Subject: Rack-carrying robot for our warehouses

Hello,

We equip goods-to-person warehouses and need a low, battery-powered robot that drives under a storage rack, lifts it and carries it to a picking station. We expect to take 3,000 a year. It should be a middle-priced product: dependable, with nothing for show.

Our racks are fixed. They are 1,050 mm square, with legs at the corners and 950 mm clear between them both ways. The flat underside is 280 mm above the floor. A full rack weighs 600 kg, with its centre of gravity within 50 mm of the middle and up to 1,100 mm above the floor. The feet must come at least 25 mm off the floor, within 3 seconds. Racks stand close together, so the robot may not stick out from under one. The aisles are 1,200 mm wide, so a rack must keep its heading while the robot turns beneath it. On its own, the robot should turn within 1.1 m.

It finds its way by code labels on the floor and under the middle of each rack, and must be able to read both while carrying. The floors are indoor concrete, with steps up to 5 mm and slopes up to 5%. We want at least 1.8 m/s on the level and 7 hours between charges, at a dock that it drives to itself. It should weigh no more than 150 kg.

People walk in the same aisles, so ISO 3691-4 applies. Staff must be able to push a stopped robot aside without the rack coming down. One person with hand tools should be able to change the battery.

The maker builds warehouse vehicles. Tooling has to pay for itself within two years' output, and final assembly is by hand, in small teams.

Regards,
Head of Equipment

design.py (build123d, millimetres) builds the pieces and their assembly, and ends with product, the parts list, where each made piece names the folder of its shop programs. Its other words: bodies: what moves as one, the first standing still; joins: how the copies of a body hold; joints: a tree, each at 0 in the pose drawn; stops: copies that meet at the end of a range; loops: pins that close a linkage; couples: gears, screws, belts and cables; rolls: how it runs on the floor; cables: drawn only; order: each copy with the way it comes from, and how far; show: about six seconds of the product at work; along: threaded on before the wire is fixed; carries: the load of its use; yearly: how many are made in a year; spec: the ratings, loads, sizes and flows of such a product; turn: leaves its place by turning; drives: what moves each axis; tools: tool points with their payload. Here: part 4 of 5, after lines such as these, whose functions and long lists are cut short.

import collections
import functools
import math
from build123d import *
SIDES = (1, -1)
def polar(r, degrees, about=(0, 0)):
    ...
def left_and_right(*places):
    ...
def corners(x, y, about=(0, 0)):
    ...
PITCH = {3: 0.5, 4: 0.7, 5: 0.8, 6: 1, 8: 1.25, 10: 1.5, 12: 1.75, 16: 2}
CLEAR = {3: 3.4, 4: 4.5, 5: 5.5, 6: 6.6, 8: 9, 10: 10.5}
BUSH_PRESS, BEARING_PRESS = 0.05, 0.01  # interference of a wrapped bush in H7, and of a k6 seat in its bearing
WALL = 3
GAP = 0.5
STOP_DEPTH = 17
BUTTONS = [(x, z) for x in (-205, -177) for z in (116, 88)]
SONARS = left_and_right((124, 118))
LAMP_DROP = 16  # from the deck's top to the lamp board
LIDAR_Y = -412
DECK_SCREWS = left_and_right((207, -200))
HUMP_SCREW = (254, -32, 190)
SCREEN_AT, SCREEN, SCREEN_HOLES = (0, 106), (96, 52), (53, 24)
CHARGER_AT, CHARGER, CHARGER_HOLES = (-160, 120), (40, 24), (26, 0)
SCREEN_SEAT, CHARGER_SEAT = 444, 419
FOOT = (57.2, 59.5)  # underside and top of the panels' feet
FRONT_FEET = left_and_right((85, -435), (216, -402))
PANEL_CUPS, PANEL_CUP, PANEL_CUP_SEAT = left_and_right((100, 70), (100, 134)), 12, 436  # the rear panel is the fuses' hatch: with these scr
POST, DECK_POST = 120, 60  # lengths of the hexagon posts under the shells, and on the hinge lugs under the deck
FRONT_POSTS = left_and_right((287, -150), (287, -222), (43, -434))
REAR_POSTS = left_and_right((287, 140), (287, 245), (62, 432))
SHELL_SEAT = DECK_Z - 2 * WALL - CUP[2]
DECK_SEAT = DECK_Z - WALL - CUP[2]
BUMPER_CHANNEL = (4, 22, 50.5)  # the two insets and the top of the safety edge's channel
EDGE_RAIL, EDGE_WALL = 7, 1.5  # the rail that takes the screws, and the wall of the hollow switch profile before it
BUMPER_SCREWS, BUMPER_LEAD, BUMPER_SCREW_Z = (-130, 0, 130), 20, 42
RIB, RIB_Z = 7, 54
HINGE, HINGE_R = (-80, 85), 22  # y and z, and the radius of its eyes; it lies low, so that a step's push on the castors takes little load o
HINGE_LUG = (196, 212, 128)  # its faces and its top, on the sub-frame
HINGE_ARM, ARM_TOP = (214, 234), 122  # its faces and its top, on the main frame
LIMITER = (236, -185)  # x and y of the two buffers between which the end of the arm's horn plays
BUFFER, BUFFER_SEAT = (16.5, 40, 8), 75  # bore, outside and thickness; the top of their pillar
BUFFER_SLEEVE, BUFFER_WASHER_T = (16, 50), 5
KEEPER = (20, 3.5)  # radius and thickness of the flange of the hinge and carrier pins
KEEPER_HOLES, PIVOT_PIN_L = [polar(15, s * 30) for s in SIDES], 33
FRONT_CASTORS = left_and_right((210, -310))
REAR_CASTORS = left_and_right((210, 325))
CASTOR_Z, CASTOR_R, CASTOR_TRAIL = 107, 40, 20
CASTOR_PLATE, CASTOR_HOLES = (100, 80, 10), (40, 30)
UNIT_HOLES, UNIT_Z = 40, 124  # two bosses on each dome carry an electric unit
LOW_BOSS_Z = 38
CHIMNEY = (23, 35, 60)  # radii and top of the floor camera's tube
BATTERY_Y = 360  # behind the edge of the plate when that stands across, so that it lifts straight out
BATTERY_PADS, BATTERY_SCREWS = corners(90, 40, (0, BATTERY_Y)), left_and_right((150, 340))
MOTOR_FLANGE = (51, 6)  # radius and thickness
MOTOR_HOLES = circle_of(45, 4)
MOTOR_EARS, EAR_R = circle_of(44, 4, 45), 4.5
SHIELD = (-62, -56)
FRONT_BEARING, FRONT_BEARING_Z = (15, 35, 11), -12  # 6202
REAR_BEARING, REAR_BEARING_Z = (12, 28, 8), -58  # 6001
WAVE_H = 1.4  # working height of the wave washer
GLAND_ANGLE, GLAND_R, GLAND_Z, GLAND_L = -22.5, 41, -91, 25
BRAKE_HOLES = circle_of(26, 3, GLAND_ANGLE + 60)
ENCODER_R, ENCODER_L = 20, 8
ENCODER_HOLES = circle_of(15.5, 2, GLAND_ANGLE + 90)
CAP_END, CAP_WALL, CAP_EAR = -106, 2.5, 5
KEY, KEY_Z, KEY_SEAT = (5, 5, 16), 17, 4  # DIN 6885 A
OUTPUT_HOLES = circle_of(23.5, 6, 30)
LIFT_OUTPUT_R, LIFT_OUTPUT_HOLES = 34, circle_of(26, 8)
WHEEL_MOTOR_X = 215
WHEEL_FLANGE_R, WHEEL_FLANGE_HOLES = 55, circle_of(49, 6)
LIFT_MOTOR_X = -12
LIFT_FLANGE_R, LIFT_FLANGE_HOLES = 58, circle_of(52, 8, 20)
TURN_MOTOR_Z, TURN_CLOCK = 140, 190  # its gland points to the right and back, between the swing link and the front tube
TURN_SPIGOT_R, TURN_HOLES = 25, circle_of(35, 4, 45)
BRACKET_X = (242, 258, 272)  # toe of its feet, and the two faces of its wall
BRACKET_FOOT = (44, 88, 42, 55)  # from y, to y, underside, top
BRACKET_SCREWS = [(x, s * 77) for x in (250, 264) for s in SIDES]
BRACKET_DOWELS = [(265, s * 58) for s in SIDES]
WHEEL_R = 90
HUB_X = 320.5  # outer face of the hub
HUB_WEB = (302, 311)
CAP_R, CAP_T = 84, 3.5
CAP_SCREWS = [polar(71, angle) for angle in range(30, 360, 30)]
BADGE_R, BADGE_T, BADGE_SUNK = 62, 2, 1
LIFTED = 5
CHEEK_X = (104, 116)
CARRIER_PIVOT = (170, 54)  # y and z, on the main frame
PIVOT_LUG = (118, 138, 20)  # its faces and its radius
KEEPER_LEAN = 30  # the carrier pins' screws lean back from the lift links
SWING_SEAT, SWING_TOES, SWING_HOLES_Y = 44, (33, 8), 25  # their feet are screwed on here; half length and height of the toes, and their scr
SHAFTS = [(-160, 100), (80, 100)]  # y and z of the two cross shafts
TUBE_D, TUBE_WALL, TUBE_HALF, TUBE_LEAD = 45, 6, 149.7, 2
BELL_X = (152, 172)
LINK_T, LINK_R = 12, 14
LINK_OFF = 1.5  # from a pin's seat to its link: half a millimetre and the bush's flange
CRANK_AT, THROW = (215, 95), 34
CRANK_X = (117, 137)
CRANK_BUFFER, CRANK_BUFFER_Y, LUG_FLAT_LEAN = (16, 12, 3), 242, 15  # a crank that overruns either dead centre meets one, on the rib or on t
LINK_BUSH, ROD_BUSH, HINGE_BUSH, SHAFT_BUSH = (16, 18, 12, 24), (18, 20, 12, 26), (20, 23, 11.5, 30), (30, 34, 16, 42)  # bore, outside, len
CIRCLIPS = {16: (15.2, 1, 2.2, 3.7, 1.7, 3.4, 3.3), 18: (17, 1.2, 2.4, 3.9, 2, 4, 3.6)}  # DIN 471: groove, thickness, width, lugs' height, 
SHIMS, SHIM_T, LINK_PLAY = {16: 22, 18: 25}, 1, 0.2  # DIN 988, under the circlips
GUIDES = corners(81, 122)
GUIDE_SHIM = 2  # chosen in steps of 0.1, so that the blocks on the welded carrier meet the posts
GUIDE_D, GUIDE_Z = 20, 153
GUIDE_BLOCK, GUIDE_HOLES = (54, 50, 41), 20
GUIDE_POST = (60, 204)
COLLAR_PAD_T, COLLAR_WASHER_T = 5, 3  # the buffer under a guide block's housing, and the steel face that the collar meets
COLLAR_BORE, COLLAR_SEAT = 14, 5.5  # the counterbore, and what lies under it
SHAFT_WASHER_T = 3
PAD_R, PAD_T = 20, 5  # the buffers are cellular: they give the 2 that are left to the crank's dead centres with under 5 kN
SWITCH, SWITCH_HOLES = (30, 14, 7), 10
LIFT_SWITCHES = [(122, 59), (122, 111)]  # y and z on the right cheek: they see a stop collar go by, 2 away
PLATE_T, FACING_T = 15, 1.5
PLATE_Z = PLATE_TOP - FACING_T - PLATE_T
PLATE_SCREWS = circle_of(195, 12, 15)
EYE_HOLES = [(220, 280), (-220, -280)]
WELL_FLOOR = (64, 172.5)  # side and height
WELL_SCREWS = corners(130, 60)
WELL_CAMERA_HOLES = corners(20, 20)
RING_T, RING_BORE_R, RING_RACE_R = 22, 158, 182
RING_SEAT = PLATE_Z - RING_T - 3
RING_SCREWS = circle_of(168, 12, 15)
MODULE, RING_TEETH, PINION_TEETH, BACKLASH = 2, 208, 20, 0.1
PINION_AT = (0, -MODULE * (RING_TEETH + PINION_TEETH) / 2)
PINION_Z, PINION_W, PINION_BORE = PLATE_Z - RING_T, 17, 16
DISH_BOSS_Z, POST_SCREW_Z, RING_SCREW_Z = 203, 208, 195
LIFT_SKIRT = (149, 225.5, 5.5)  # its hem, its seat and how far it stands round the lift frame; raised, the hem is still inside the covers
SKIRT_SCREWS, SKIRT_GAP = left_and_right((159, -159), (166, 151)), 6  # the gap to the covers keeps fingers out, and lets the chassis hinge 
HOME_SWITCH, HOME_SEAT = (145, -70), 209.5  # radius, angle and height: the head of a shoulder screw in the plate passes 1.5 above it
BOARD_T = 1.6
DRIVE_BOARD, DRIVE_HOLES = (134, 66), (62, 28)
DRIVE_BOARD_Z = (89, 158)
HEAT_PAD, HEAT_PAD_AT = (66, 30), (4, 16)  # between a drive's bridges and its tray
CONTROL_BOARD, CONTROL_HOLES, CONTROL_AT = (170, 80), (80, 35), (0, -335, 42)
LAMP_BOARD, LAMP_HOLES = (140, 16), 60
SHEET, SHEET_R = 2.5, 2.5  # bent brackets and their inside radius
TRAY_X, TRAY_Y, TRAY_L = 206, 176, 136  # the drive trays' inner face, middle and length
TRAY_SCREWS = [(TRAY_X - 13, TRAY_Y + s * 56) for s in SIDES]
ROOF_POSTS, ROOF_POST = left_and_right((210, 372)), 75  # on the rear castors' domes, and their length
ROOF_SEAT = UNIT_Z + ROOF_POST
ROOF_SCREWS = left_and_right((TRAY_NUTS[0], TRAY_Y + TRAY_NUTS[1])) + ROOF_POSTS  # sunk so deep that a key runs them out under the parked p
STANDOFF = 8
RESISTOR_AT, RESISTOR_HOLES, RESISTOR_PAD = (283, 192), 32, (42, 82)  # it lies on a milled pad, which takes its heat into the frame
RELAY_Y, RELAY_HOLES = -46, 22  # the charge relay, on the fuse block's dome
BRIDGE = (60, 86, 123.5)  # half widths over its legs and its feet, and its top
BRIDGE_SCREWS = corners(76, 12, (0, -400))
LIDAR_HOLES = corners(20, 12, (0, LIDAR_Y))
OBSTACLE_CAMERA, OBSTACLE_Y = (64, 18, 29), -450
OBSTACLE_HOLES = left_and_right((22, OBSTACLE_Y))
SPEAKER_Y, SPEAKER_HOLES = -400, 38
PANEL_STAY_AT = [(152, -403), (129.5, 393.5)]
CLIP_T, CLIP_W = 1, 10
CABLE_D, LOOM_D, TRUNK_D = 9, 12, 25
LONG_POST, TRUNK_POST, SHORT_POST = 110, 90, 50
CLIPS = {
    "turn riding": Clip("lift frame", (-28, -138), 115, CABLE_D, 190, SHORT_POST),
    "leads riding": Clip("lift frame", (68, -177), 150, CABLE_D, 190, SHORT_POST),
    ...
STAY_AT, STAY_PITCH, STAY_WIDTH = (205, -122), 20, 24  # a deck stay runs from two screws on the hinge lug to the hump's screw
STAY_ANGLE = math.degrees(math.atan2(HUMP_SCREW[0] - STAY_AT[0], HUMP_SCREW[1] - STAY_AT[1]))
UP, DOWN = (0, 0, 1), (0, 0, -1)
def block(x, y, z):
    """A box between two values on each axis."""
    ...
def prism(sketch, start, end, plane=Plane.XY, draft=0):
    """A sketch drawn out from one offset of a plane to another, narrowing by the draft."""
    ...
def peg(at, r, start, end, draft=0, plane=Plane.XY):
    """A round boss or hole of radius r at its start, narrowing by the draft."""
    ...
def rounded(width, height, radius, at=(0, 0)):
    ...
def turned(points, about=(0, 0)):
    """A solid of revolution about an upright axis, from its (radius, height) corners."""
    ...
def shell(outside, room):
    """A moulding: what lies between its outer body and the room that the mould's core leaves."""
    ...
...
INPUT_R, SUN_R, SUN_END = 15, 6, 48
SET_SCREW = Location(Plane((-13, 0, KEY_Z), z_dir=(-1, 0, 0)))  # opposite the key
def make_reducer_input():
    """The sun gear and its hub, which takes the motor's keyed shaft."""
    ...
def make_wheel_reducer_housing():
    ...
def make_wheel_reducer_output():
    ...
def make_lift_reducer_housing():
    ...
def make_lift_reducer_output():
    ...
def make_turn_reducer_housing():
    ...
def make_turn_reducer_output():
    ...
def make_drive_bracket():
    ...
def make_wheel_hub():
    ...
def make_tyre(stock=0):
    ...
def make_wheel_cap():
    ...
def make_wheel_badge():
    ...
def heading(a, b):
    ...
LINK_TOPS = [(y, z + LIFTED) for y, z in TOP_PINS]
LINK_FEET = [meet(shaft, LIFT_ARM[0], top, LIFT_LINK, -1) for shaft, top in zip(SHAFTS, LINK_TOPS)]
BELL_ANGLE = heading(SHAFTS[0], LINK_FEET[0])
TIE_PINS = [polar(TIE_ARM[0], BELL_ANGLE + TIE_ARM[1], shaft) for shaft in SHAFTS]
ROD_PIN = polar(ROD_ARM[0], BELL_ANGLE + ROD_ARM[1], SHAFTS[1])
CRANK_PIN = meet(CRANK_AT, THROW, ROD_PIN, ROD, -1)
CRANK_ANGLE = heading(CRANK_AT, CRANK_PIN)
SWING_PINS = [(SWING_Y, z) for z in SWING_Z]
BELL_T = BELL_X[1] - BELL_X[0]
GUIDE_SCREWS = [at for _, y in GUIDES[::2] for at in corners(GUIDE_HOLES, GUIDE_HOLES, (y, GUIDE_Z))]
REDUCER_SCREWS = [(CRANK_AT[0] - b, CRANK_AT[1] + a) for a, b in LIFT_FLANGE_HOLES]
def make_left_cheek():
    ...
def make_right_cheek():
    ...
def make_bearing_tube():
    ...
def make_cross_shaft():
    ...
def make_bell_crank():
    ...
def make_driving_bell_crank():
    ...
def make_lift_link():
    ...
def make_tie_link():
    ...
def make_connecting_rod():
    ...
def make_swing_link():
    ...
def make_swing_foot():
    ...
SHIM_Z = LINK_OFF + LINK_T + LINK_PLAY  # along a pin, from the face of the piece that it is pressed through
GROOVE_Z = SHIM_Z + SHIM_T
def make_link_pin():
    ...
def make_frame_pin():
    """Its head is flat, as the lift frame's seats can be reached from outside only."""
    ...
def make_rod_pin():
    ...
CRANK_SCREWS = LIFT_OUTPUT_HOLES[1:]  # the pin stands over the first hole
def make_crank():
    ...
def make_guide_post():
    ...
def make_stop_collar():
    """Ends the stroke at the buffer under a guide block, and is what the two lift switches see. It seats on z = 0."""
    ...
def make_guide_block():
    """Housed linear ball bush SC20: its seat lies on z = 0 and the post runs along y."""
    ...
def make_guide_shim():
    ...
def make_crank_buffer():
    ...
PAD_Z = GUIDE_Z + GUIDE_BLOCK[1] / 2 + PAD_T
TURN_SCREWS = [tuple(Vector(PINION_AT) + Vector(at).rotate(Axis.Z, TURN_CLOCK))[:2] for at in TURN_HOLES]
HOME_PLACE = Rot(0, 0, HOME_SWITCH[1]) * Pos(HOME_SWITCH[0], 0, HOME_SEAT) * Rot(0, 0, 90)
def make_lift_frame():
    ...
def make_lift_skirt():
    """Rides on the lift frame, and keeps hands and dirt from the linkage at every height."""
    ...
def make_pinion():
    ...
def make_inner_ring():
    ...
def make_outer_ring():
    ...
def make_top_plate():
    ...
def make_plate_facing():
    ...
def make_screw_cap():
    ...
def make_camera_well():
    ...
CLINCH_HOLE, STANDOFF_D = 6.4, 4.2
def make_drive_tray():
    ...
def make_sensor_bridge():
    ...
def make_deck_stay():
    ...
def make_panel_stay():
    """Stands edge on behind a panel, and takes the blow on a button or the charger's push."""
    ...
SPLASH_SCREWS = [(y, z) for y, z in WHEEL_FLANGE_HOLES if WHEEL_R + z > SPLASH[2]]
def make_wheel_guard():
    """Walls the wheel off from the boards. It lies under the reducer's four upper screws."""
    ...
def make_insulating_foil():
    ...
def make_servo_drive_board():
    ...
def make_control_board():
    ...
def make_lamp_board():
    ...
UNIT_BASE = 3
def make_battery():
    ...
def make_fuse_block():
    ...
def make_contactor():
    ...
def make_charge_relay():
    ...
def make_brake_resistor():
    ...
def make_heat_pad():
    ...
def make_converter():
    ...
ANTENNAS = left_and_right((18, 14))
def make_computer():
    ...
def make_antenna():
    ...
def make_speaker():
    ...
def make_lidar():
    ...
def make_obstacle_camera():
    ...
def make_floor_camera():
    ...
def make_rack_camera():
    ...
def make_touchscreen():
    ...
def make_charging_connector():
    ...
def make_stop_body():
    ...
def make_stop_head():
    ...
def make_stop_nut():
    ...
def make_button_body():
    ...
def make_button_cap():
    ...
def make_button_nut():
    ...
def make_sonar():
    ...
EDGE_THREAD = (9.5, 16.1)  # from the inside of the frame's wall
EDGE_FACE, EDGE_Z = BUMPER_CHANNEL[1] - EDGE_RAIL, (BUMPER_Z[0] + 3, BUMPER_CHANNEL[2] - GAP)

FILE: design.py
def make_safety_edge():
    with BuildPart() as rail:
        add(bumper_band(EDGE_FACE, BUMPER_CHANNEL[1], *EDGE_Z, 0.3))
        add([peg((0, 0), 2.5, 0, -EDGE_THREAD[1] - 1).moved(through_rim(x)) for x in BUMPER_SCREWS], mode=Mode.SUBTRACT)
    return rail.part


def make_safety_edge_profile():  # switches after 3 and gives 6 more; its contact strips are left out
    front, (low, top) = BUMPER_CHANNEL[0] + 0.3, EDGE_Z
    return shell(bumper_band(front, EDGE_FACE, low, top, 0.3), bumper_band(front + EDGE_WALL, EDGE_FACE + 1, low + EDGE_WALL, top - EDGE_WALL, 0.3 + EDGE_WALL))


def make_proximity_switch():
    with BuildPart() as switch:
        add(prism(rounded(*SWITCH[:2], 2), 0, SWITCH[2]))
        with Locations(*at_height(left_and_right((SWITCH_HOLES, 0)), SWITCH[2])):
            CounterBoreHole(CLEAR[3] / 2, 3.1, 2)
    return switch.part


# ================================================================ standard parts
CAP_HEADS = {3: (5.5, 2.5), 4: (7, 3), 5: (8.5, 4), 6: (10, 5), 8: (13, 6), 10: (16, 8)}  # ISO 4762: head and key
BUTTON_HEADS = {3: (5.7, 1.65, 2), 4: (7.6, 2.2, 2.5), 5: (9.5, 2.75, 3)}  # ISO 7380: head, its height, key
SUNK_HEADS = {3: (6.72, 2), 8: (17.92, 5)}  # ISO 10642: head and key
SHOULDER_SCREWS = {8: (10, 6, 11, 13, 5.5, 4)}  # ISO 7379: shoulder, thread, its length, head, its height, key


def socket_screw(d, length, head, key, deep):
    """A screw from the (radius, z) corners of its head, with a hexagon socket."""
    top, tip = head[-1][1], min(0.12 * d, 0.6)
    with BuildPart() as screw:
        add(turned([(0, -length), (d / 2 - tip, -length), (d / 2, tip - length), *head, (0, top)]))
        with BuildSketch(Plane.XY.offset(top)):
            RegularPolygon(key / 2, 6, major_radius=False)
        extrude(amount=-deep, mode=Mode.SUBTRACT)
    return screw.part


@functools.cache
def cap_screw(d, length):
    head, key = CAP_HEADS[d]
    return socket_screw(d, length, [(d / 2, 0), (head / 2, 0), (head / 2, 0.9 * d), (head / 2 - 0.09 * d, d)], key, 0.55 * d)


@functools.cache
def button_screw(d, length):
    head, high, key = BUTTON_HEADS[d]
    return socket_screw(d, length, [(d / 2, 0), (head / 2, 0), (head / 2, 0.15 * high), (0.45 * head, 0.4 * high), (0.35 * head, 0.75 * high), (0.22 * head, high)], key, 0.6 * high)


@functools.cache
def sunk_screw(d, length):
    head, key = SUNK_HEADS[d]
    return socket_screw(d, length, [(d / 2, (d - head) / 2), (head / 2, 0)], key, 0.44 * d)


@functools.cache
def shoulder_screw(d):
    shoulder, thread, length, head, high, key = SHOULDER_SCREWS[d]
    r, top = d / 2 - 0.02, shoulder + high
    return socket_screw(thread, length, [(thread / 2, 0), (r - 0.4, 0), (r, 0.4), (r, shoulder), (head / 2, shoulder), (head / 2, top - 1), (head / 2 - 1, top)], key, 0.65 * high)


def make_set_screw():
    with BuildPart() as screw:
        add(turned([(0, -6), (1.9, -6), (2.5, -5.4), (2.5, 0), (0, 0)]))
        with BuildSketch():
            RegularPolygon(1.25, 6, major_radius=False)
        extrude(amount=-2.3, mode=Mode.SUBTRACT)
    return screw.part


def make_tapping_screw():
    with BuildPart() as screw:
        add(turned([(0, -9.5), (0.3, -9.5), (1.45, -7.2), (1.45, 0), (2.75, 0), (2.75, 1.4), (1.8, 2.4), (0, 2.4)]))
        add([block((-a, a), (-b, b), (1.1, 2.4)) for a, b in ((1.4, 0.35), (0.35, 1.4))], mode=Mode.SUBTRACT)
    return screw.part


@functools.cache
def ring(bore, outside, thick):
    with BuildPart() as washer:
        with BuildSketch():
            Circle(outside / 2)
            Circle(bore / 2, mode=Mode.SUBTRACT)
        extrude(amount=thick)
    return washer.part


def shim_ring(d):
    return ring(d + 0.1, SHIMS[d], SHIM_T)


@functools.cache
def flanged_bush(bore, outside, length, flange):
    """Its flange seats on z = 0 and its body goes down."""
    wall, r, free = (outside - bore) / 2, bore / 2 + 0.02, (outside + BUSH_PRESS) / 2
    bend = 0.6 * wall
    return turned([(r, wall - length + 0.3), (r + 0.3, wall - length), (free - 0.2, wall - length), (free, wall - length + 0.6), (free, -bend), (free + bend, 0), (flange / 2, 0), (flange / 2, wall), (r + wall / 2, wall), (r, wall / 2)])


@functools.cache
def circlip(d):
    """DIN 471, as it sits in its groove."""
    groove, thick, width, lugs, hole, lug_width, gap = CIRCLIPS[d]
    inner, across = groove / 2, (gap + lug_width) / 2
    hanging = (Align.CENTER, Align.MAX)
    with BuildPart() as clip:
        with BuildSketch():
            with Locations((0, 0.2 * width)):
                Circle(inner + 0.8 * width)
            with Locations(*left_and_right((across, -0.6 * inner))):
                Rectangle(lug_width, inner + lugs, align=hanging)
            Circle(inner + lugs, mode=Mode.INTERSECT)
            Circle(inner, mode=Mode.SUBTRACT)
            Rectangle(gap, inner + 2 * lugs, align=hanging, mode=Mode.SUBTRACT)
            with Locations(*left_and_right((across, -math.sqrt((inner + lugs - hole) ** 2 - across**2)))):
                Circle(hole / 2, mode=Mode.SUBTRACT)
        extrude(amount=thick)
    return clip.part


def bearing_rings(bore, outside, width):  # balls, cage and seals go with the outer ring
    parting = bore + 0.32 * (outside - bore)
    return ring(bore, parting, width), ring(parting + 0.5, outside, width)


def make_wave_washer():
    sheet = 0.3
    wave = (WAVE_H - sheet) / 2
    rims = [Edge.make_spline([(*polar(r, a), wave + wave * math.cos(math.radians(3 * a))) for a in range(0, 360, 10)], periodic=True) for r in (11.5, 13.8)]
    with BuildPart() as washer:
        extrude(Face.make_surface_from_curves(*rims), amount=sheet, dir=UP)
    return washer.part


def make_key():
    with BuildPart() as key:
        with BuildSketch():
            SlotOverall(KEY[2], KEY[0])
        extrude(amount=KEY[1])
    return key.part


def make_dowel():
    return turned([(0, 0), (2.4, 0), (3, 0.6), (3, 15.4), (2.4, 16), (0, 16)])


@functools.cache
def hexagon_post(length):
    with BuildPart() as post:
        with BuildSketch():
            RegularPolygon(4, 6, major_radius=False)
        extrude(amount=length)
        add(peg((0, 0), 2.5, 0, -8))
        add(peg((0, 0), 2.5, length, length - 10), mode=Mode.SUBTRACT)
    return post.part


def clip_centre(d):
    """Where a cable lies in its clip, in y and z from the screw's hole."""
    return -d / 2 - 7, d / 2 + CLIP_T


@functools.cache
def p_clip(d):
    centre = clip_centre(d)
    with BuildPart() as clip:
        add([peg(centre, d / 2 + CLIP_T, -CLIP_W / 2, CLIP_W / 2, plane=Plane.YZ), block((-CLIP_W / 2, CLIP_W / 2), (centre[0] + 1, 5), (0, 2 * CLIP_T))])
        add(peg(centre, d / 2, -CLIP_W, CLIP_W, plane=Plane.YZ), mode=Mode.SUBTRACT)
        drill(Holes("drill", 5.2, 2 * CLIP_T, [(0, 0, 2 * CLIP_T)]))
    return clip.part


def make_clinch_nut():
    return turned([(2.5, -0.9), (CLINCH_HOLE / 2, -0.9), (CLINCH_HOLE / 2, 0), (4.35, 0), (4.35, 2), (2.5, 2)])


def make_gland():
    with BuildPart() as gland:
        with BuildSketch():
            RegularPolygon(9.5, 6, major_radius=False)
        extrude(amount=3.5)
        add(turned([(0, -8), (8, -8), (8, 3.5), (7.6, 3.5), (7.6, 5.5), (10.6, 5.5), (10.6, 19), (10, 20.1), (7.6, GLAND_L), (0, GLAND_L)]))
        add(peg((0, 0), 4.6, -8, GLAND_L), mode=Mode.SUBTRACT)
    return gland.part


# ================================================================ places
FLIP = Rot(180, 0, 0)
RAISED = Pos(0, 0, LIFTED)
TURNS = (Location(), ABOUT_TURN)  # front and rear, or left and right


def spread(places, z, way=UP):
    return [facing((x, y, z), way, (1, 0, 0)) for x, y in places]


def sideways(x, at, angle=0):
    """The place of a flat piece that stands along the robot, with its underside at x."""
    return Plane.YZ.offset(x).location * Pos(*at) * Rot(0, 0, angle)


def on_both_sides(x, thick, at, angle=0):
    return [sideways(start, at, angle) for start in (x, -x - thick)]


def pins_at(x, places, out=1, angle=90):
    """Places on both sides whose z points outward (1) or inward (-1), and whose x stands at an angle to the robot's y."""
    return [facing((s * x, *at), (s * out, 0, 0), (0, *polar(1, angle))) for at in places for s in SIDES]


MOTORS = [*[facing((s * WHEEL_MOTOR_X, 0, WHEEL_R), (s, 0, 0), (0, -1, 0)) for s in SIDES], facing((LIFT_MOTOR_X, *CRANK_AT), (1, 0, 0), UP),
          RAISED * Pos(*PINION_AT, TURN_MOTOR_Z) * Rot(0, 0, TURN_CLOCK)]
WHEELS = [facing((0, 0, WHEEL_R), (s, 0, 0), (0, 1, 0)) for s in SIDES]
CRANK = sideways(CRANK_X[0], CRANK_AT, CRANK_ANGLE)
PINION = RAISED * Pos(*PINION_AT, PINION_Z) * Rot(0, 0, 180 / PINION_TEETH)
CASTORS = [Pos(x, y, CASTOR_Z) for x, y in REAR_CASTORS + FRONT_CASTORS]
CASTOR_AXLE = Pos(0, CASTOR_TRAIL, CASTOR_R - CASTOR_Z)
DOMES = [Pos(x, y, UNIT_Z) for x, y in REAR_CASTORS + FRONT_CASTORS]
TRAYS = [Pos(0, TRAY_Y) * turn for turn in TURNS]
DRIVE_BOARDS = [tray * sideways(TRAY_X + STANDOFF, (0, z)) for tray in TRAYS for z in DRIVE_BOARD_Z]
LAMP_BOARDS = [at * Pos(0, LAMP_Y, -LAMP_DROP - BOARD_T) for at in LIGHTS]
STAYS = [Pos(s * STAY_AT[0], STAY_AT[1]) * Rot(0, 0, -s * STAY_ANGLE) for s in SIDES]
PANEL_STAYS = [Pos(s * x, y) * turn for x, y in PANEL_STAY_AT for s, turn in zip(SIDES, TURNS)]
STOPS = [turn * place.offset(-STOP_DEPTH).location for turn, place in zip(TURNS, (FRONT_STOP, REAR_STOP))]
BUTTON_PLACES = [on_bow(at).location for at in BUTTONS]
SONAR_PLACES = [on_bow(at).location for at in SONARS]
SCREEN_PLACE, CHARGER_PLACE = (ABOUT_TURN * Plane.XZ.offset(seat).location * Pos(*at) for at, seat in ((SCREEN_AT, SCREEN_SEAT), (CHARGER_AT, CHARGER_SEAT)))
SWITCHES = [*[sideways(-CHEEK_X[0], at) for at in LIFT_SWITCHES], RAISED * HOME_PLACE]
GUIDE_BLOCKS = [facing((math.copysign(CHEEK_X[0] - GUIDE_SHIM, x), y, GUIDE_Z), (-math.copysign(1, x), 0, 0), (0, 1, 0)) for x, y in GUIDES]
RACK_CAMERA = RAISED * Pos(0, 0, WELL_FLOOR[1] - WALL)
RESISTORS = [Pos(*at, LOW_BOSS_Z) * Rot(0, 0, 90) for at in left_and_right(RESISTOR_AT)]
RELAY = DOMES[0] * Pos(0, RELAY_Y)
WHEEL_REDUCER_SCREWS = [turn * sideways(BRACKET_X[2] + SHEET * ((y, z) in SPLASH_SCREWS), (y, WHEEL_R + z)) for turn in TURNS for y, z in WHEEL_FLANGE_HOLES]
BATTERY_PLACE = Pos(0, BATTERY_Y, LOW_BOSS_Z)
GUIDE_FOOT = GUIDE_Z - GUIDE_BLOCK[1] / 2
CRANK_BUFFERS = [Pos(sum(PIVOT_LUG[:2]) / 2) * at for at in (Pos(0, CRANK_BUFFER_Y, RIB_Z), Pos(0, *CARRIER_PIVOT) * Rot(-LUG_FLAT_LEAN, 0, 0) * Pos(0, 0, PIVOT_LUG[2] + GAP))]
CLIP_FEET = {name: Pos(*clip.at, clip.boss) * Rot(0, 0, clip.heading) * (RAISED * FLIP if clip.body == "lift frame" else Location()) for name, clip in CLIPS.items()}
CLIP_PLACES = {name: CLIP_FEET[name] * Pos(0, 0, clip.post) for name, clip in CLIPS.items()}
CLIP_PIECES = {  # the clips that have each of these
    **{piece: [name for name, clip in CLIPS.items() if clip.post == length] for piece, length in (("Long cable post", LONG_POST), ("Short cable post", SHORT_POST), ("Trunk post", TRUNK_POST))},
    **{piece: [name for name, clip in CLIPS.items() if clip.d == d] for piece, d in (("Cable clip", CABLE_D), ("Loom clip", LOOM_D), ("Trunk clip", TRUNK_D))},
    "Clip screw": list(CLIPS)}

# A pressed pin's place is where its journal leaves the piece that it is pressed through; a flanged pin's is the seat of its flange.
LIFT_PINS = pins_at(BELL_X[1], LINK_FEET + LINK_TOPS)
TIE_PIN_PLACES = pins_at(BELL_X[0], TIE_PINS, -1)
ROD_PINS = [pins_at(BELL_X[0], [ROD_PIN], -1)[0], pins_at(CRANK_X[1], [CRANK_PIN])[0]]
SWING_PIN_PLACES = pins_at(CHEEK_X[0] - LINK_OFF, SWING_PINS)
HINGE_PINS = pins_at(HINGE_ARM[1], [HINGE])
CARRIER_PINS = pins_at(PIVOT_LUG[1], [CARRIER_PIVOT], angle=90 - KEEPER_LEAN)
LIMITERS = spread(left_and_right(LIMITER), BUFFER_SEAT)
BUSH_ON_PIN, SHIM_ON_PIN, CLIP_ON_PIN = Pos(0, 0, LINK_OFF) * FLIP, Pos(0, 0, SHIM_Z), Pos(0, 0, GROOVE_Z + 0.05)
INNER_LINK_X, OUTER_LINK_X = BELL_X[0] - LINK_OFF - LINK_T, BELL_X[1] + LINK_OFF
CLINCH_NUTS = [*spread(left_and_right(HUMP_SCREW[:2]), HUMP_SCREW[2] - SHEET, DOWN), *spread(ROOF_SCREWS[:2], ROOF_SEAT - SHEET, DOWN)]

if __name__ == "__main__":
    castor_plate, castor_fork, castor_wheel = make_castor_plate(), make_castor_fork(), make_castor_wheel()
    motor_housing, motor_shield, motor_cap, motor_shaft = make_motor_housing(), make_motor_shield(), make_motor_cap(), make_motor_shaft()

    stator, rotor, brake_body, brake_disc = make_stator(), make_rotor(), make_brake_body(), make_brake_disc()
    encoder_reader, encoder_ring, wave_washer, key, gland = make_encoder_reader(), make_encoder_ring(), make_wave_washer(), make_key(), make_gland()
    front_inner, front_outer = bearing_rings(*FRONT_BEARING)
    rear_inner, rear_outer = bearing_rings(*REAR_BEARING)
    reducer_input, wheel_reducer, wheel_output = make_reducer_input(), make_wheel_reducer_housing(), make_wheel_reducer_output()
    drive_bracket, dowel, hub, tyre, wheel_cap, badge = make_drive_bracket(), make_dowel(), make_wheel_hub(), make_tyre(), make_wheel_cap(), make_wheel_badge()
    tube, cross_shaft, bell, lift_link, tie_link, swing_link = make_bearing_tube(), make_cross_shaft(), make_bell_crank(), make_lift_link(), make_tie_link(), make_swing_link()
    pivot_pin, hinge_bush = make_pivot_pin(), flanged_bush(*HINGE_BUSH)
    pin, link_bush, shim, clip = make_link_pin(), flanged_bush(*LINK_BUSH), shim_ring(LINK_BUSH[0]), circlip(LINK_BUSH[0])
    wheel_guard, resistor, heat_pad, edge_profile = make_wheel_guard(), make_brake_resistor(), make_heat_pad(), make_safety_edge_profile()
    guide_post, guide_block, switch, screw_cap = make_guide_post(), make_guide_block(), make_proximity_switch(), make_screw_cap()
    tray, stay, drive_board, lamp_board, antenna = make_drive_tray(), make_deck_stay(), make_servo_drive_board(), make_lamp_board(), make_antenna()
    post, deck_post, roof_post = (hexagon_post(length) for length in (POST, DECK_POST, ROOF_POST))
    clinch_nut, tapping_screw, bumper, safety_edge = make_clinch_nut(), make_tapping_screw(), make_bumper(), make_safety_edge()
    light_strip, arch_trim, mirrored_trim, sonar = make_light_strip(), make_arch_trim(), make_mirrored_arch_trim(), make_sonar()
    stop_body, stop_head, stop_nut, panel_stay, collar = make_stop_body(), make_stop_head(), make_stop_nut(), make_panel_stay(), make_stop_collar()
    swing_foot, guide_shim, crank_buffer, foil = make_swing_foot(), make_guide_shim(), make_crank_buffer(), make_insulating_foil()
    button_body, button_cap, button_nut = make_button_body(), make_button_cap(), make_button_nut()

    assembly = Compound(children=[
        Location() * make_main_frame(),  # Main frame-1
        Location() * make_sub_frame(),  # Sub-frame-1
        *[at * pivot_pin for at in HINGE_PINS],  # Hinge pin
        *[at * hinge_bush for at in pins_at(HINGE_LUG[1], [HINGE])],  # Hinge bush
        *[at * hole * button_screw(5, 12) for at in HINGE_PINS + CARRIER_PINS for hole in spread(KEEPER_HOLES, KEEPER[1])],  # Keeper screw
        *[at * Pos(0, 0, z) * ring(*BUFFER) for z in (0, BUFFER_SLEEVE[1] - BUFFER[2]) for at in LIMITERS],  # Hinge buffer
        *[at * ring(CLEAR[10], *BUFFER_SLEEVE) for at in LIMITERS],  # Buffer sleeve
        *[at * Pos(0, 0, BUFFER_SLEEVE[1]) * ring(CLEAR[10], BUFFER[1], BUFFER_WASHER_T) for at in LIMITERS],  # Buffer washer
        *[at * Pos(0, 0, BUFFER_SLEEVE[1] + BUFFER_WASHER_T) * cap_screw(10, 80) for at in LIMITERS],  # Buffer screw
        *[at * castor_plate for at in CASTORS],  # Castor plate
        *[at * castor_fork for at in CASTORS],  # Castor fork
        *[at * CASTOR_AXLE * turn * castor_wheel for at in CASTORS for turn in TURNS],  # Castor wheel
        *[at * cap_screw(8, 25) for at in spread(castor_screws(REAR_CASTORS + FRONT_CASTORS), CASTOR_Z - CASTOR_PLATE[2], DOWN)],  # Castor screw

        *[at * motor_housing for at in MOTORS],  # Motor housing
        *[at * motor_shield for at in MOTORS],  # Motor shield
        *[at * motor_cap for at in MOTORS],  # Motor cap
        *[at * motor_shaft for at in MOTORS],  # Motor shaft
        *[at * stator for at in MOTORS],  # Motor stator
        *[at * rotor for at in MOTORS],  # Motor rotor
        *[at * Pos(0, 0, FRONT_BEARING_Z) * front_inner for at in MOTORS],  # Front bearing inner ring
        *[at * Pos(0, 0, FRONT_BEARING_Z) * front_outer for at in MOTORS],  # Front bearing outer ring
        *[at * Pos(0, 0, REAR_BEARING_Z) * rear_inner for at in MOTORS],  # Rear bearing inner ring
        *[at * Pos(0, 0, REAR_BEARING_Z) * rear_outer for at in MOTORS],  # Rear bearing outer ring
        *[at * Pos(0, 0, REAR_BEARING_Z - WAVE_H) * wave_washer for at in MOTORS],  # Wave washer
        *[at * make_lead_bush() for at in MOTORS],  # Lead bush
        *[at * facing((KEY_SEAT, 0, KEY_Z), (1, 0, 0), UP) * key for at in MOTORS],  # Motor key
        *[at * brake_body for at in MOTORS],  # Brake body
        *[at * brake_disc for at in MOTORS],  # Brake disc
        *[at * encoder_reader for at in MOTORS],  # Encoder reader
        *[at * encoder_ring for at in MOTORS],  # Encoder ring
        *[at * GLAND * gland for at in MOTORS],  # Cable gland
        *[at * hole * cap_screw(4, 35) for at in MOTORS for hole in spread(BRAKE_HOLES, BRAKE_END, DOWN)],  # Brake screw
        *[at * hole * cap_screw(3, 14) for at in MOTORS for hole in spread(ENCODER_HOLES, BRAKE_END - ENCODER_L, DOWN)],  # Encoder screw
        *[at * hole * cap_screw(4, 20) for at in MOTORS for hole in spread(MOTOR_EARS, SHIELD[0] - CAP_EAR, DOWN)],  # Motor cap screw
        *[at * hole * cap_screw(5, 16) for at in MOTORS for hole in spread(MOTOR_HOLES, -MOTOR_FLANGE[1], DOWN)],  # Motor flange screw
        *[at * SET_SCREW * make_set_screw() for at in MOTORS],  # Input set screw

        *[at * wheel_reducer for at in MOTORS[:2]],  # Wheel reducer housing
        *[at * reducer_input for at in MOTORS[:2]],  # Wheel reducer input
        *[at * wheel_output for at in MOTORS[:2]],  # Wheel reducer output
        *[turn * drive_bracket for turn in TURNS],  # Drive bracket
        *[turn * wheel_guard for turn in TURNS],  # Wheel guard
        *[at * cap_screw(6, 25) for at in WHEEL_REDUCER_SCREWS],  # Wheel reducer screw
        *[turn * at * dowel for turn in TURNS for at in spread(BRACKET_DOWELS, BRACKET_FOOT[2] - 8)],  # Bracket dowel
        *[turn * at * cap_screw(8, 25) for turn in TURNS for at in spread(BRACKET_SCREWS, BRACKET_FOOT[3])],  # Bracket screw
        *[at * hub for at in WHEELS],  # Wheel hub
        *[at * tyre for at in WHEELS],  # Tyre
        *[at * hole * cap_screw(8, 20) for at in WHEELS for hole in spread(OUTPUT_HOLES, HUB_WEB[1])],  # Hub screw
        *[at * Pos(0, 0, HUB_X) * wheel_cap for at in WHEELS],  # Wheel cap
        *[at * hole * sunk_screw(3, 10) for at in WHEELS for hole in spread(CAP_SCREWS, HUB_X + CAP_T - 0.19)],  # Wheel cap screw
        *[at * Pos(BADGE_R, 0, HUB_X + CAP_T - BADGE_SUNK) * badge for at in WHEELS],  # Wheel badge

        sideways(CHEEK_X[0], (0, 0)) * make_left_cheek(),  # Left cheek-1
        sideways(-CHEEK_X[1], (0, 0)) * make_right_cheek(),  # Right cheek-1
        *[sideways(0, at) * tube for at in SHAFTS],  # Bearing tube
        *[at * flanged_bush(*SHAFT_BUSH) for at in pins_at(TUBE_HALF, SHAFTS)],  # Shaft bush
        *[at * pivot_pin for at in CARRIER_PINS],  # Carrier pin
        *[at * hinge_bush for at in pins_at(CHEEK_X[1], [CARRIER_PIVOT])],  # Carrier bush
        *[at * crank_buffer for at in CRANK_BUFFERS],  # Crank buffer
        *[at * swing_foot for at in pins_at(CHEEK_X[1], SWING_PINS[:1], -1)],  # Swing foot
        *[at * cap_screw(6, 25) for at in spread(SWING_SCREWS, SWING_SEAT + SWING_TOES[1])],  # Swing foot screw
        *[at * swing_link for at in pins_at(CHEEK_X[0] - LINK_OFF, SWING_PINS[:1], -1)],  # Swing link
        *[at * pin for at in SWING_PIN_PLACES],  # Swing pin
        *[at * BUSH_ON_PIN * link_bush for at in SWING_PIN_PLACES],  # Swing bush
        *[at * SHIM_ON_PIN * shim for at in SWING_PIN_PLACES],  # Swing shim
        *[at * CLIP_ON_PIN * clip for at in SWING_PIN_PLACES],  # Swing circlip
        *[sideways(0, at, BELL_ANGLE) * cross_shaft for at in SHAFTS],  # Cross shaft
        *[at * bell for at in on_both_sides(BELL_X[0], BELL_T, SHAFTS[0], BELL_ANGLE) + on_both_sides(BELL_X[0], BELL_T, SHAFTS[1], BELL_ANGLE)[1:]],  # Bell crank
        sideways(BELL_X[0], SHAFTS[1], BELL_ANGLE) * make_driving_bell_crank(),  # Driving bell crank-1
        *[at * ring(8.4, 40, SHAFT_WASHER_T) for at in pins_at(BELL_X[1], SHAFTS)],  # Shaft washer
        *[at * cap_screw(8, 16) for at in pins_at(BELL_X[1] + SHAFT_WASHER_T, SHAFTS)],  # Shaft screw with thread lock
        *[at * tie_link for at in pins_at(INNER_LINK_X, TIE_PINS[:1], angle=0)],  # Tie link
        *[at * pin for at in TIE_PIN_PLACES],  # Tie pin
        *[at * BUSH_ON_PIN * link_bush for at in TIE_PIN_PLACES],  # Tie bush
        *[at * SHIM_ON_PIN * shim for at in TIE_PIN_PLACES],  # Tie shim
        *[at * CLIP_ON_PIN * clip for at in TIE_PIN_PLACES],  # Tie circlip
        *[at * lift_link for foot, top in zip(LINK_FEET, LINK_TOPS) for at in pins_at(OUTER_LINK_X + LINK_T, [foot], -1, heading(foot, top))],  # Lift link
        *[at * pin for at in LIFT_PINS[:4]],  # Lift pin
        *[at * make_frame_pin() for at in LIFT_PINS[4:]],  # Frame pin
        *[at * BUSH_ON_PIN * link_bush for at in LIFT_PINS],  # Lift bush
        *[at * SHIM_ON_PIN * shim for at in LIFT_PINS],  # Lift shim
        *[at * CLIP_ON_PIN * clip for at in LIFT_PINS],  # Lift circlip
        sideways(INNER_LINK_X, ROD_PIN, heading(ROD_PIN, CRANK_PIN)) * make_connecting_rod(),  # Connecting rod-1
        *[at * make_rod_pin() for at in ROD_PINS],  # Rod pin
        *[at * BUSH_ON_PIN * flanged_bush(*ROD_BUSH) for at in ROD_PINS],  # Rod bush
        *[at * SHIM_ON_PIN * shim_ring(ROD_BUSH[0]) for at in ROD_PINS],  # Rod shim
        *[at * CLIP_ON_PIN * circlip(ROD_BUSH[0]) for at in ROD_PINS],  # Rod circlip
        MOTORS[2] * make_lift_reducer_housing(),  # Lift reducer housing-1
        MOTORS[2] * reducer_input,  # Lift reducer input-1
        sideways(LIFT_MOTOR_X, CRANK_AT, CRANK_ANGLE) * make_lift_reducer_output(),  # Lift reducer output-1
        *[sideways(CHEEK_X[1] - 6.5, at) * cap_screw(6, 16) for at in REDUCER_SCREWS],  # Lift reducer screw
        CRANK * make_crank(),  # Crank-1
        *[CRANK * at * cap_screw(8, 25) for at in spread(CRANK_SCREWS, BELL_T - 9)],  # Crank screw
        *[at * guide_block for at in GUIDE_BLOCKS],  # Guide block
        *[at * Pos(0, 0, -GUIDE_SHIM) * guide_shim for at in GUIDE_BLOCKS],  # Guide shim
        *[at * cap_screw(6, 25) for at in pins_at(CHEEK_X[1], GUIDE_SCREWS)],  # Guide block screw
        *[at * ring(GUIDE_D + 1, 2 * PAD_R, COLLAR_PAD_T) for at in spread(GUIDES, GUIDE_FOOT, DOWN)],  # Collar buffer
        *[at * ring(GUIDE_D + 1, 37, COLLAR_WASHER_T) for at in spread(GUIDES, GUIDE_FOOT - COLLAR_PAD_T, DOWN)],  # Collar washer
        *[at * switch for at in SWITCHES],  # Proximity switch
        *[at * Pos(s * SWITCH_HOLES, 0, SWITCH[2] - 2) * button_screw(3, 10) for at in SWITCHES for s in SIDES],  # Switch screw

        RAISED * make_lift_frame(),  # Lift frame-1
        *[RAISED * at * guide_post for at in spread(GUIDES, GUIDE_POST[0])],  # Guide post
        *[RAISED * at * cap_screw(8, 20) for at in spread(GUIDES, POST_SCREW_Z)],  # Guide post screw
        *[RAISED * at * ring(GUIDE_D + 1, 2 * PAD_R, PAD_T) for at in spread(GUIDES, PAD_Z, DOWN)],  # Lift buffer
        *[RAISED * at * collar for at in spread(GUIDES, GUIDE_POST[0], DOWN)],  # Stop collar
        *[RAISED * at * cap_screw(8, 16) for at in spread(GUIDES, GUIDE_POST[0] - COLLAR_SEAT, DOWN)],  # Collar screw with thread lock
        MOTORS[3] * make_turn_reducer_housing(),  # Turn reducer housing-1
        MOTORS[3] * reducer_input,  # Turn reducer input-1
        PINION * Pos(0, 0, -TURN_REDUCER[1]) * make_turn_reducer_output(),  # Turn reducer output-1
        *[RAISED * at * cap_screw(5, 16) for at in spread(TURN_SCREWS, DISH_BOSS_Z)],  # Turn reducer screw
        PINION * make_pinion(),  # Pinion-1
        PINION * Pos(0, 0, PINION_W) * ring(5.3, 25, 1.5),  # Pinion washer-1
        PINION * Pos(0, 0, PINION_W + 1.5) * button_screw(5, 12),  # Pinion screw with thread lock-1
        RAISED * Pos(0, 0, RING_SEAT) * make_inner_ring(),  # Slewing ring inner-1
        RAISED * Pos(0, 0, PINION_Z) * make_outer_ring(),  # Slewing ring gear-1
        *[RAISED * at * cap_screw(6, 25) for at in spread(RING_SCREWS, RING_SCREW_Z, DOWN)],  # Ring screw
        RAISED * make_lift_skirt(),  # Lift skirt-1
        *[RAISED * at * button_screw(5, 12) for at in spread(SKIRT_SCREWS, LIFT_SKIRT[1] + WALL)],  # Skirt screw
        RAISED * make_camera_well(),  # Camera well-1
        *[RAISED * at * cap_screw(5, 12) for at in spread(WELL_SCREWS, RING_SEAT + WALL)],  # Well screw
        RACK_CAMERA * make_rack_camera(),  # Rack camera-1
        *[RACK_CAMERA * at * button_screw(4, 10) for at in spread(WELL_CAMERA_HOLES, WALL)],  # Rack camera screw
        RAISED * Pos(0, 0, PLATE_Z) * make_top_plate(),  # Top plate-1
        RAISED * Pos(*polar(*HOME_SWITCH), PLATE_Z) * FLIP * shoulder_screw(8),  # Home flag-1
        *[RAISED * at * sunk_screw(8, 30) for at in spread(PLATE_SCREWS, PLATE_Z + PLATE_T - 0.24)],  # Plate screw
        RAISED * Pos(0, 0, PLATE_Z + PLATE_T) * make_plate_facing(),  # Plate facing-1
        *[RAISED * at * screw_cap for at in spread(PLATE_SCREWS + EYE_HOLES, PLATE_Z + PLATE_T)],  # Screw cap

        BATTERY_PLACE * make_battery(),  # Battery-1
        *[at * cap_screw(5, 12) for at in spread(BATTERY_SCREWS, UNIT_Z + UNIT_BASE)],  # Battery screw with thread lock
        DOMES[0] * make_fuse_block(),  # Fuse block-1
        DOMES[1] * make_contactor(),  # Contactor-1
        DOMES[2] * make_computer(),  # Navigation computer-1
        DOMES[3] * make_converter(),  # Converter-1
        *[at * cap_screw(5, 12) for at in spread(unit_screws(REAR_CASTORS + FRONT_CASTORS), UNIT_Z + UNIT_BASE)],  # Unit screw
        RELAY * make_charge_relay(),  # Charge relay-1
        *[at * cap_screw(5, 12) for at in spread(RELAY_SCREWS, UNIT_Z + UNIT_BASE)],  # Relay screw
        *[at * resistor for at in RESISTORS],  # Brake resistor
        *[at * cap_screw(5, 12) for at in spread(RESISTOR_SCREWS, LOW_BOSS_Z + UNIT_BASE)],  # Resistor screw
        *[DOMES[2] * facing((x, -55, z), (0, -1, 0)) * antenna for x, z in ANTENNAS],  # Antenna
        *[at * tray for at in TRAYS],  # Drive tray
        *[at * cap_screw(5, 12) for at in spread(left_and_right(*TRAY_SCREWS), LOW_BOSS_Z + SHEET)],  # Tray screw
        *[at * hole * ring(3, STANDOFF_D, STANDOFF) for at in DRIVE_BOARDS for hole in spread(corners(*DRIVE_HOLES), -STANDOFF)],  # Board standoff
        *[at * Pos(*HEAT_PAD_AT) * heat_pad for at in DRIVE_BOARDS],  # Heat pad
        *[at * Pos(0, 0, SHEET - STANDOFF) * foil for at in DRIVE_BOARDS],  # Insulating foil
        *[at * drive_board for at in DRIVE_BOARDS],  # Servo drive board
        *[at * hole * button_screw(3, 6) for at in DRIVE_BOARDS for hole in spread(corners(*DRIVE_HOLES), BOARD_T)],  # Drive board screw
        Pos(*CONTROL_AT) * make_control_board(),  # Control board-1
        *[at * button_screw(4, 10) for at in spread(CONTROL_SCREWS, CONTROL_AT[2] + BOARD_T)],  # Control board screw
        Pos(0, 0, CHIMNEY[2]) * make_floor_camera(),  # Floor camera-1
        *[at * button_screw(4, 10) for at in spread(CAMERA_SCREWS, CHIMNEY[2] + 4)],  # Floor camera screw
        Pos(0, SPEAKER_Y, LOW_BOSS_Z) * make_speaker(),  # Speaker-1
        *[at * cap_screw(5, 12) for at in spread(SPEAKER_SCREWS, LOW_BOSS_Z + UNIT_BASE)],  # Speaker screw
        Location() * make_sensor_bridge(),  # Sensor bridge-1
        *[at * cap_screw(5, 12) for at in spread(BRIDGE_SCREWS, LOW_BOSS_Z + SHEET)],  # Bridge screw
        Pos(0, LIDAR_Y, BRIDGE[2]) * make_lidar(),  # Lidar-1
        Pos(0, OBSTACLE_Y, BRIDGE[2]) * make_obstacle_camera(),  # Obstacle camera-1
        *[at * button_screw(4, 8) for at in spread(LIDAR_HOLES + OBSTACLE_HOLES, BRIDGE[2] - SHEET, DOWN)],  # Sensor screw
        *[CLIP_FEET[name] * hexagon_post(LONG_POST) for name in CLIP_PIECES["Long cable post"]],  # Long cable post
        *[CLIP_FEET[name] * hexagon_post(SHORT_POST) for name in CLIP_PIECES["Short cable post"]],  # Short cable post
        *[CLIP_FEET[name] * hexagon_post(TRUNK_POST) for name in CLIP_PIECES["Trunk post"]],  # Trunk post
        *[CLIP_PLACES[name] * p_clip(CABLE_D) for name in CLIP_PIECES["Cable clip"]],  # Cable clip
        *[CLIP_PLACES[name] * p_clip(LOOM_D) for name in CLIP_PIECES["Loom clip"]],  # Loom clip
        *[CLIP_PLACES[name] * p_clip(TRUNK_D) for name in CLIP_PIECES["Trunk clip"]],  # Trunk clip
        *[at * Pos(0, 0, 2 * CLIP_T) * button_screw(5, 10) for at in CLIP_PLACES.values()],  # Clip screw
        *[at * panel_stay for at in PANEL_STAYS],  # Panel stay
        *[at * cap_screw(5, 12) for at in spread(panel_stay_screws(0) + panel_stay_screws(1), FOOT[0] + SHEET)],  # Panel stay screw

        *[turn * bumper for turn in TURNS],  # Bumper
        *[turn * safety_edge for turn in TURNS],  # Safety edge
        *[turn * edge_profile for turn in TURNS],  # Safety edge profile
        *[turn * through_rim(x) * button_screw(5, 16) for turn in TURNS for x in BUMPER_SCREWS],  # Bumper screw
        Location() * make_fascia(),  # Fascia-1
        ABOUT_TURN * make_rear_panel(),  # Rear panel-1
        *[at * button_screw(5, 10) for at in spread(FRONT_FEET, FOOT[1])],  # Panel screw
        *[facing((x, PANEL_CUP_SEAT, z), (0, 1, 0)) * button_screw(5, 12) for x, z in PANEL_CUPS],  # Rear panel screw
        *[at * stop_body for at in STOPS],  # Emergency stop body
        *[at * stop_head for at in STOPS],  # Emergency stop button
        *[at * Pos(0, 0, -WALL) * stop_nut for at in STOPS],  # Emergency stop nut
        *[at * button_body for at in BUTTON_PLACES],  # Push button body
        *[at * button_cap for at in BUTTON_PLACES],  # Push button cap
        *[at * Pos(0, 0, -WALL - 0.08) * button_nut for at in BUTTON_PLACES],  # Push button nut
        *[at * sonar for at in SONAR_PLACES],  # Ultrasonic sensor
        SCREEN_PLACE * make_touchscreen(),  # Touchscreen-1
        *[SCREEN_PLACE * at * button_screw(4, 8) for at in spread(corners(*SCREEN_HOLES), -WALL, DOWN)],  # Screen screw
        CHARGER_PLACE * make_charging_connector(),  # Charging connector-1
        *[CHARGER_PLACE * at * button_screw(4, 8) for at in spread(left_and_right(CHARGER_HOLES), -WALL, DOWN)],  # Connector screw
        *[at * post for at in spread(FRONT_POSTS + REAR_POSTS, SHELL_POST_Z)],  # Cover post
        *[at * deck_post for at in spread(DECK_SCREWS, DECK_POST_Z)],  # Deck post
        *[at * roof_post for at in spread(ROOF_POSTS, UNIT_Z)],  # Roof post
        *[at * stay for at in STAYS],  # Deck stay
        *[at * cap_screw(5, 12) for at in spread(STAY_SCREWS, HINGE_LUG[2] + SHEET)],  # Stay screw
        *[at * clinch_nut for at in CLINCH_NUTS],  # Clinch nut
        Location() * make_front_shell(),  # Front shell-1
        Location() * make_rear_shell(),  # Rear shell-1
        *[at * button_screw(5, 10) for at in spread(FRONT_POSTS + REAR_POSTS, SHELL_SEAT + WALL)],  # Shell screw
        Location() * make_sensor_window(),  # Sensor window-1
        Location() * make_left_corner_strip(),  # Left corner strip-1
        Location() * make_right_corner_strip(),  # Right corner strip-1
        *[turn * arch_trim for turn in TURNS],  # Arch trim
        *[turn * mirrored_trim for turn in TURNS],  # Mirrored arch trim
        Location() * make_front_deck(),  # Front deck-1

        *[at * button_screw(5, 8) for at in spread(DECK_SCREWS, DECK_SEAT + WALL) + spread(left_and_right(HUMP_SCREW[:2]), HUMP_SCREW[2] + WALL)],  # Deck screw
        *[at * light_strip for at in LIGHTS],  # Light strip
        *[at * lamp_board for at in LAMP_BOARDS],  # Lamp board
        *[at * Pos(s * LAMP_HOLES, 0) * FLIP * tapping_screw for at in LAMP_BOARDS for s in SIDES],  # Lamp board screw
        Location() * make_rear_cover(),  # Rear cover-1
        *[at * button_screw(5, 8) for at in spread(ROOF_SCREWS, ROOF_SEAT + WALL)],  # Roof screw
    ])


# ================================================================ pieces
def made(name, material, finish, folder=None):
    return {name: {"folder": folder or name.lower().replace(" ", "_").replace("-", "_"), "material": material, "finish": finish}}


def bought(name, sold_as, material, finish, grams, threads=(), **more):
    return {name: {"bought": sold_as, "material": material, "finish": finish, "grams": grams, **({"threads": list(threads)} if threads else {}), **more}}


def standard(sold_as, *names, finish="zinc steel"):
    return {name: {"bought": sold_as, "finish": finish} for name in names}


def thread(d, start, end, male=False, pitch=None):
    return {"male": male, "d": d, "pitch": pitch or PITCH[d], "from": list(start), "to": list(end)}


def tapped(d, places, start, end):
    return [thread(d, (x, y, start), (x, y, end)) for x, y in places]


def reducer(name, sold_as, grams, sizes, holes, d, output_threads, deep=FLANGE_T):
    seat = sizes[0]
    return {**bought(f"{name} reducer housing", sold_as, "alloy steel", "black paint", grams[0], tapped(5, MOTOR_HOLES, 0, ADAPTER_T) + tapped(d, holes, seat, seat - deep)),
            **bought(f"{name} reducer input", sold_as, "alloy steel", "bright steel", 140, [thread(5, (-INPUT_R, 0, KEY_Z), (-7, 0, KEY_Z))]),
            **bought(f"{name} reducer output", sold_as, "alloy steel", "bright steel", grams[1], output_threads)}


def standoff(name, length):
    return bought(name, f"male-female hexagon standoff M5 x {length} + 8, 8 across flats, zinc steel", "mild steel", "zinc steel", round(0.435 * length),
                  [thread(5, (0, 0, 0), (0, 0, -8), True), thread(5, (0, 0, length), (0, 0, length - 10))])


def composite_bush(name, sizes, grams):
    return bought(name, "flanged composite bush {} x {} x {}, flange {}".format(*sizes), "mild steel strip with sintered bronze and PTFE lining", "tin-plated steel", grams)


def pin_joint(name, bush, folder, grams):
    """A pressed pin, with its bush, shim and circlip."""
    d = bush[0]
    groove, thick, *_ = CIRCLIPS[d]
    return {**made(f"{name} pin", CASE_STEEL, "blackened steel", folder), **composite_bush(f"{name} bush", bush, grams[0]),
            **bought(f"{name} shim", f"shim ring {d} x {SHIMS[d]} x {SHIM_T}, steel, DIN 988", "spring steel", "bright steel", grams[1]),
            **bought(f"{name} circlip", f"shaft circlip DIN 471 {d} x {thick}, groove {groove} x {thick + 0.1:.1f}", "spring steel", "blackened spring steel", grams[2], flexible=True)}


CASE_STEEL = "case-hardening steel 16MnCr5"
ORANGE, BLACK, CAST = "#f07f1a paint", "#1b1b1c plastic", "#232324 paint"
FRAMELESS = "frameless servo motor 70 x 30, 48 V, 2 N m, 6 N m peak, 3200 rpm, 15 A, with thermistor"
BRAKE = "spring-applied brake 3.2 N m, 24 V 11 W, 62 x 28, with flange"
ENCODER = "magnetic encoder ring and reader 40, bore 8, absolute 17 bit, RS-485"
CASTOR = "low twin-wheel swivel castor 80, polyurethane, ball bearings, plate 100 x 80, 300 kg"
SLEWING_RING = "four-point ball bearing slewing ring 316 x 420 x 22, sealed, hardened outside gear module 2, 208 teeth"
CELLULAR_BUFFER = "cellular polyurethane buffer ring 21 x 40 x 5, 450 kg/m3, 1.1 kN at 2 mm"
STOP_BUTTON = "emergency stop button 22 mm, low 30 mm head, twist release, 2 NC"
PUSH_BUTTON = "flat momentary two-pole switch with a lit cap, for a 16 mm hole, 24 V 3 A"
SAFETY_EDGE = "safety edge 18 deep on a formed aluminium rail, two NC contact chains, 24 V"

PIECES = {
    **made("Main frame", "aluminium A356", CAST),  # this and the next three come from the foundry heat treated to T6
    **made("Sub-frame", "aluminium A356", CAST),
    **made("Drive bracket", "aluminium A356", "aluminium"),
    **made("Lift frame", "aluminium A356", CAST),
    **made("Motor housing", "aluminium A356", "black paint"),
    **made("Motor shield", "aluminium A380", "aluminium"),
    **made("Motor cap", "aluminium A380", "black paint"),
    **made("Motor shaft", "steel C45", "bright steel"),
    **made("Wheel hub", "cast iron", "dark grey paint"),
    **made("Tyre", "TPU", "#1d1d1e rubber"),
    **made("Wheel cap", "ABS", BLACK),
    **made("Wheel badge", "ABS", "#f07f1a plastic"),
    **made("Left cheek", "structural steel S355", CAST),
    **made("Right cheek", "structural steel S355", CAST),
    **made("Bearing tube", "structural steel S355", CAST),
    **made("Cross shaft", "steel C45", "nickel"),
    **{name: entry for part in ("Bell crank", "Driving bell crank", "Crank", "Connecting rod", "Tie link", "Lift link", "Swing link", "Swing foot") for name, entry in made(part, "structural steel S355", "zinc steel").items()},
    **made("Guide post", "hardened shaft steel", "bright steel"),
    **made("Guide shim", "galvanised steel DX51D", "zinc steel"),
    **made("Stop collar", "free-cutting steel 11SMnPb30", "zinc steel"),
    **made("Pinion", CASE_STEEL, "bright steel"),
    **made("Hinge pin", CASE_STEEL, "blackened steel", "pivot_pin"),
    **made("Carrier pin", CASE_STEEL, "blackened steel", "pivot_pin"),
    **{name: entry for part in ("Swing", "Tie", "Lift") for name, entry in pin_joint(part, LINK_BUSH, "link_pin", (6.3, 1.4, 0.756)).items()},
    **made("Frame pin", CASE_STEEL, "blackened steel"),
    **pin_joint("Rod", ROD_BUSH, "rod_pin", (7, 1.85, 1.104)),
    **made("Top plate", "aluminium 6061-T6", "#151516 paint"),
    **made("Plate facing", "rubber NBR", "#77777a rubber"),
    **made("Screw cap", "rubber NBR", "#c4c4c6 rubber"),
    **made("Camera well", "ABS", "#2a2a2b plastic"),
    **made("Lift skirt", "ABS", BLACK),
    **made("Insulating foil", "PC V0", "black plastic"),
    **made("Drive tray", "aluminium 5052-H32", "aluminium"),
    **made("Sensor bridge", "aluminium 5052-H32", "aluminium"),
    **made("Deck stay", "aluminium 5052-H32", "aluminium"),
    **made("Panel stay", "mild steel S235", "zinc steel"),
    **made("Wheel guard", "aluminium 5052-H32", CAST),
    **made("Servo drive board", "FR4", "green"),
    **made("Control board", "FR4", "green"),
    **made("Lamp board", "FR4", "white"),
    **made("Bumper", "rubber EPDM", "#19191a rubber"),
    **made("Fascia", "PC-ABS V0", "#434345 plastic"),
    **made("Rear panel", "PC-ABS V0", "#434345 plastic"),
    **made("Front shell", "PC-ABS", ORANGE),
    **made("Rear shell", "PC-ABS V0", ORANGE),
    **made("Rear cover", "PC-ABS V0", BLACK),
    **made("Sensor window", "PC", "#38383b plastic"),
    **made("Light strip", "PC", "#ece6e0 plastic"),
    **{name: entry for part in ("Left corner strip", "Right corner strip", "Arch trim", "Mirrored arch trim", "Front deck") for name, entry in made(part, "PC-ABS", BLACK).items()},

    **bought("Motor stator", FRAMELESS, "laminated silicon steel and potted copper", "copper", 520),
    **bought("Motor rotor", FRAMELESS, "steel ring with neodymium magnets", "nickel", 300),
    **bought("Brake body", BRAKE, "mild steel S235", "zinc steel", 440, tapped(3, ENCODER_HOLES, BRAKE_END, BRAKE_END + 7)),
    **bought("Brake disc", BRAKE, "steel hub, aluminium disc with linings", "dark grey", 40),
    **bought("Encoder reader", ENCODER, "PBT-GF30", "black plastic", 14),
    **bought("Encoder ring", ENCODER, "mild steel S235", "bright steel", 11),
    **bought("Wave washer", "wave spring washer for bearing 6001, 27.6 x 23 x 0.3, 40 N", "spring steel", "bright steel", 0.43, flexible=True),
    **bought("Lead bush", "nylon grommet bush for a 7 mm hole, bore 4.6", "PA6", "white plastic", 0.2),
    **bought("Motor key", "parallel key DIN6885 A 5 x 5 x 16, steel C45", "steel C45", "bright steel", 2.93),
    **standard("BEARING 6202", "Front bearing inner ring", "Front bearing outer ring", finish="bright steel"),
    **standard("BEARING 6001", "Rear bearing inner ring", "Rear bearing outer ring", finish="bright steel"),
    **standard("GLAND M16", "Cable gland", finish="black plastic"),
    **reducer("Wheel", "planetary wheel reducer 15:1, size 90, 80 N m, flange output on taper roller bearings, 6 kN radial, sealed", (2100, 1100), WHEEL_REDUCER, WHEEL_FLANGE_HOLES, 6,
              tapped(8, OUTPUT_HOLES, WHEEL_REDUCER[1], WHEEL_REDUCER[1] - 16)),
    **reducer("Lift", "planetary reducer 200:1, three stages, size 115, 300 N m, flange output on taper roller bearings, 9 kN radial, sealed", (5100, 2200), LIFT_REDUCER, LIFT_FLANGE_HOLES, 6,
              tapped(8, LIFT_OUTPUT_HOLES, LIFT_REDUCER[1], LIFT_REDUCER[1] - 16), FLANGE_T + 3),
    **reducer("Turn", "planetary reducer 10:1, one stage, size 62, 40 N m, keyed shaft 16 on ball bearings, sealed", (1000, 230), TURN_REDUCER, TURN_HOLES, 5,
              tapped(5, [(0, 0)], TURN_REDUCER[1] + PINION_W - 0.5, TURN_REDUCER[1] + PINION_W - 13.5)),
    **bought("Castor plate", CASTOR, "mild steel S235", "zinc steel", 720),
    **bought("Castor fork", CASTOR, "mild steel S235", "zinc steel", 540),
    **bought("Castor wheel", CASTOR, "polyurethane on steel", "#2a2a2c rubber", 350),
    **bought("Slewing ring inner", SLEWING_RING, "alloy steel 42CrMo4", "blackened steel", 4200, tapped(6, RING_SCREWS, 0, RING_T)),
    **bought("Slewing ring gear", SLEWING_RING, "alloy steel 42CrMo4", "blackened steel", 5400, tapped(8, PLATE_SCREWS, RING_T, 0)),
    **bought("Guide block", "housed self-aligning linear ball bush 20, 0.5 degrees, block 54 x 50 x 41, 882 N", "aluminium", "aluminium", 255, tapped(6, corners(GUIDE_HOLES, GUIDE_HOLES), 0, 12)),
    **composite_bush("Hinge bush", HINGE_BUSH, 12),
    **composite_bush("Carrier bush", HINGE_BUSH, 12),
    **composite_bush("Shaft bush", SHAFT_BUSH, 32),
    **bought("Hinge buffer", "polyurethane buffer ring 16.5 x 40 x 8, 92 Shore A", "polyurethane rubber", "#b5862a rubber", 10),
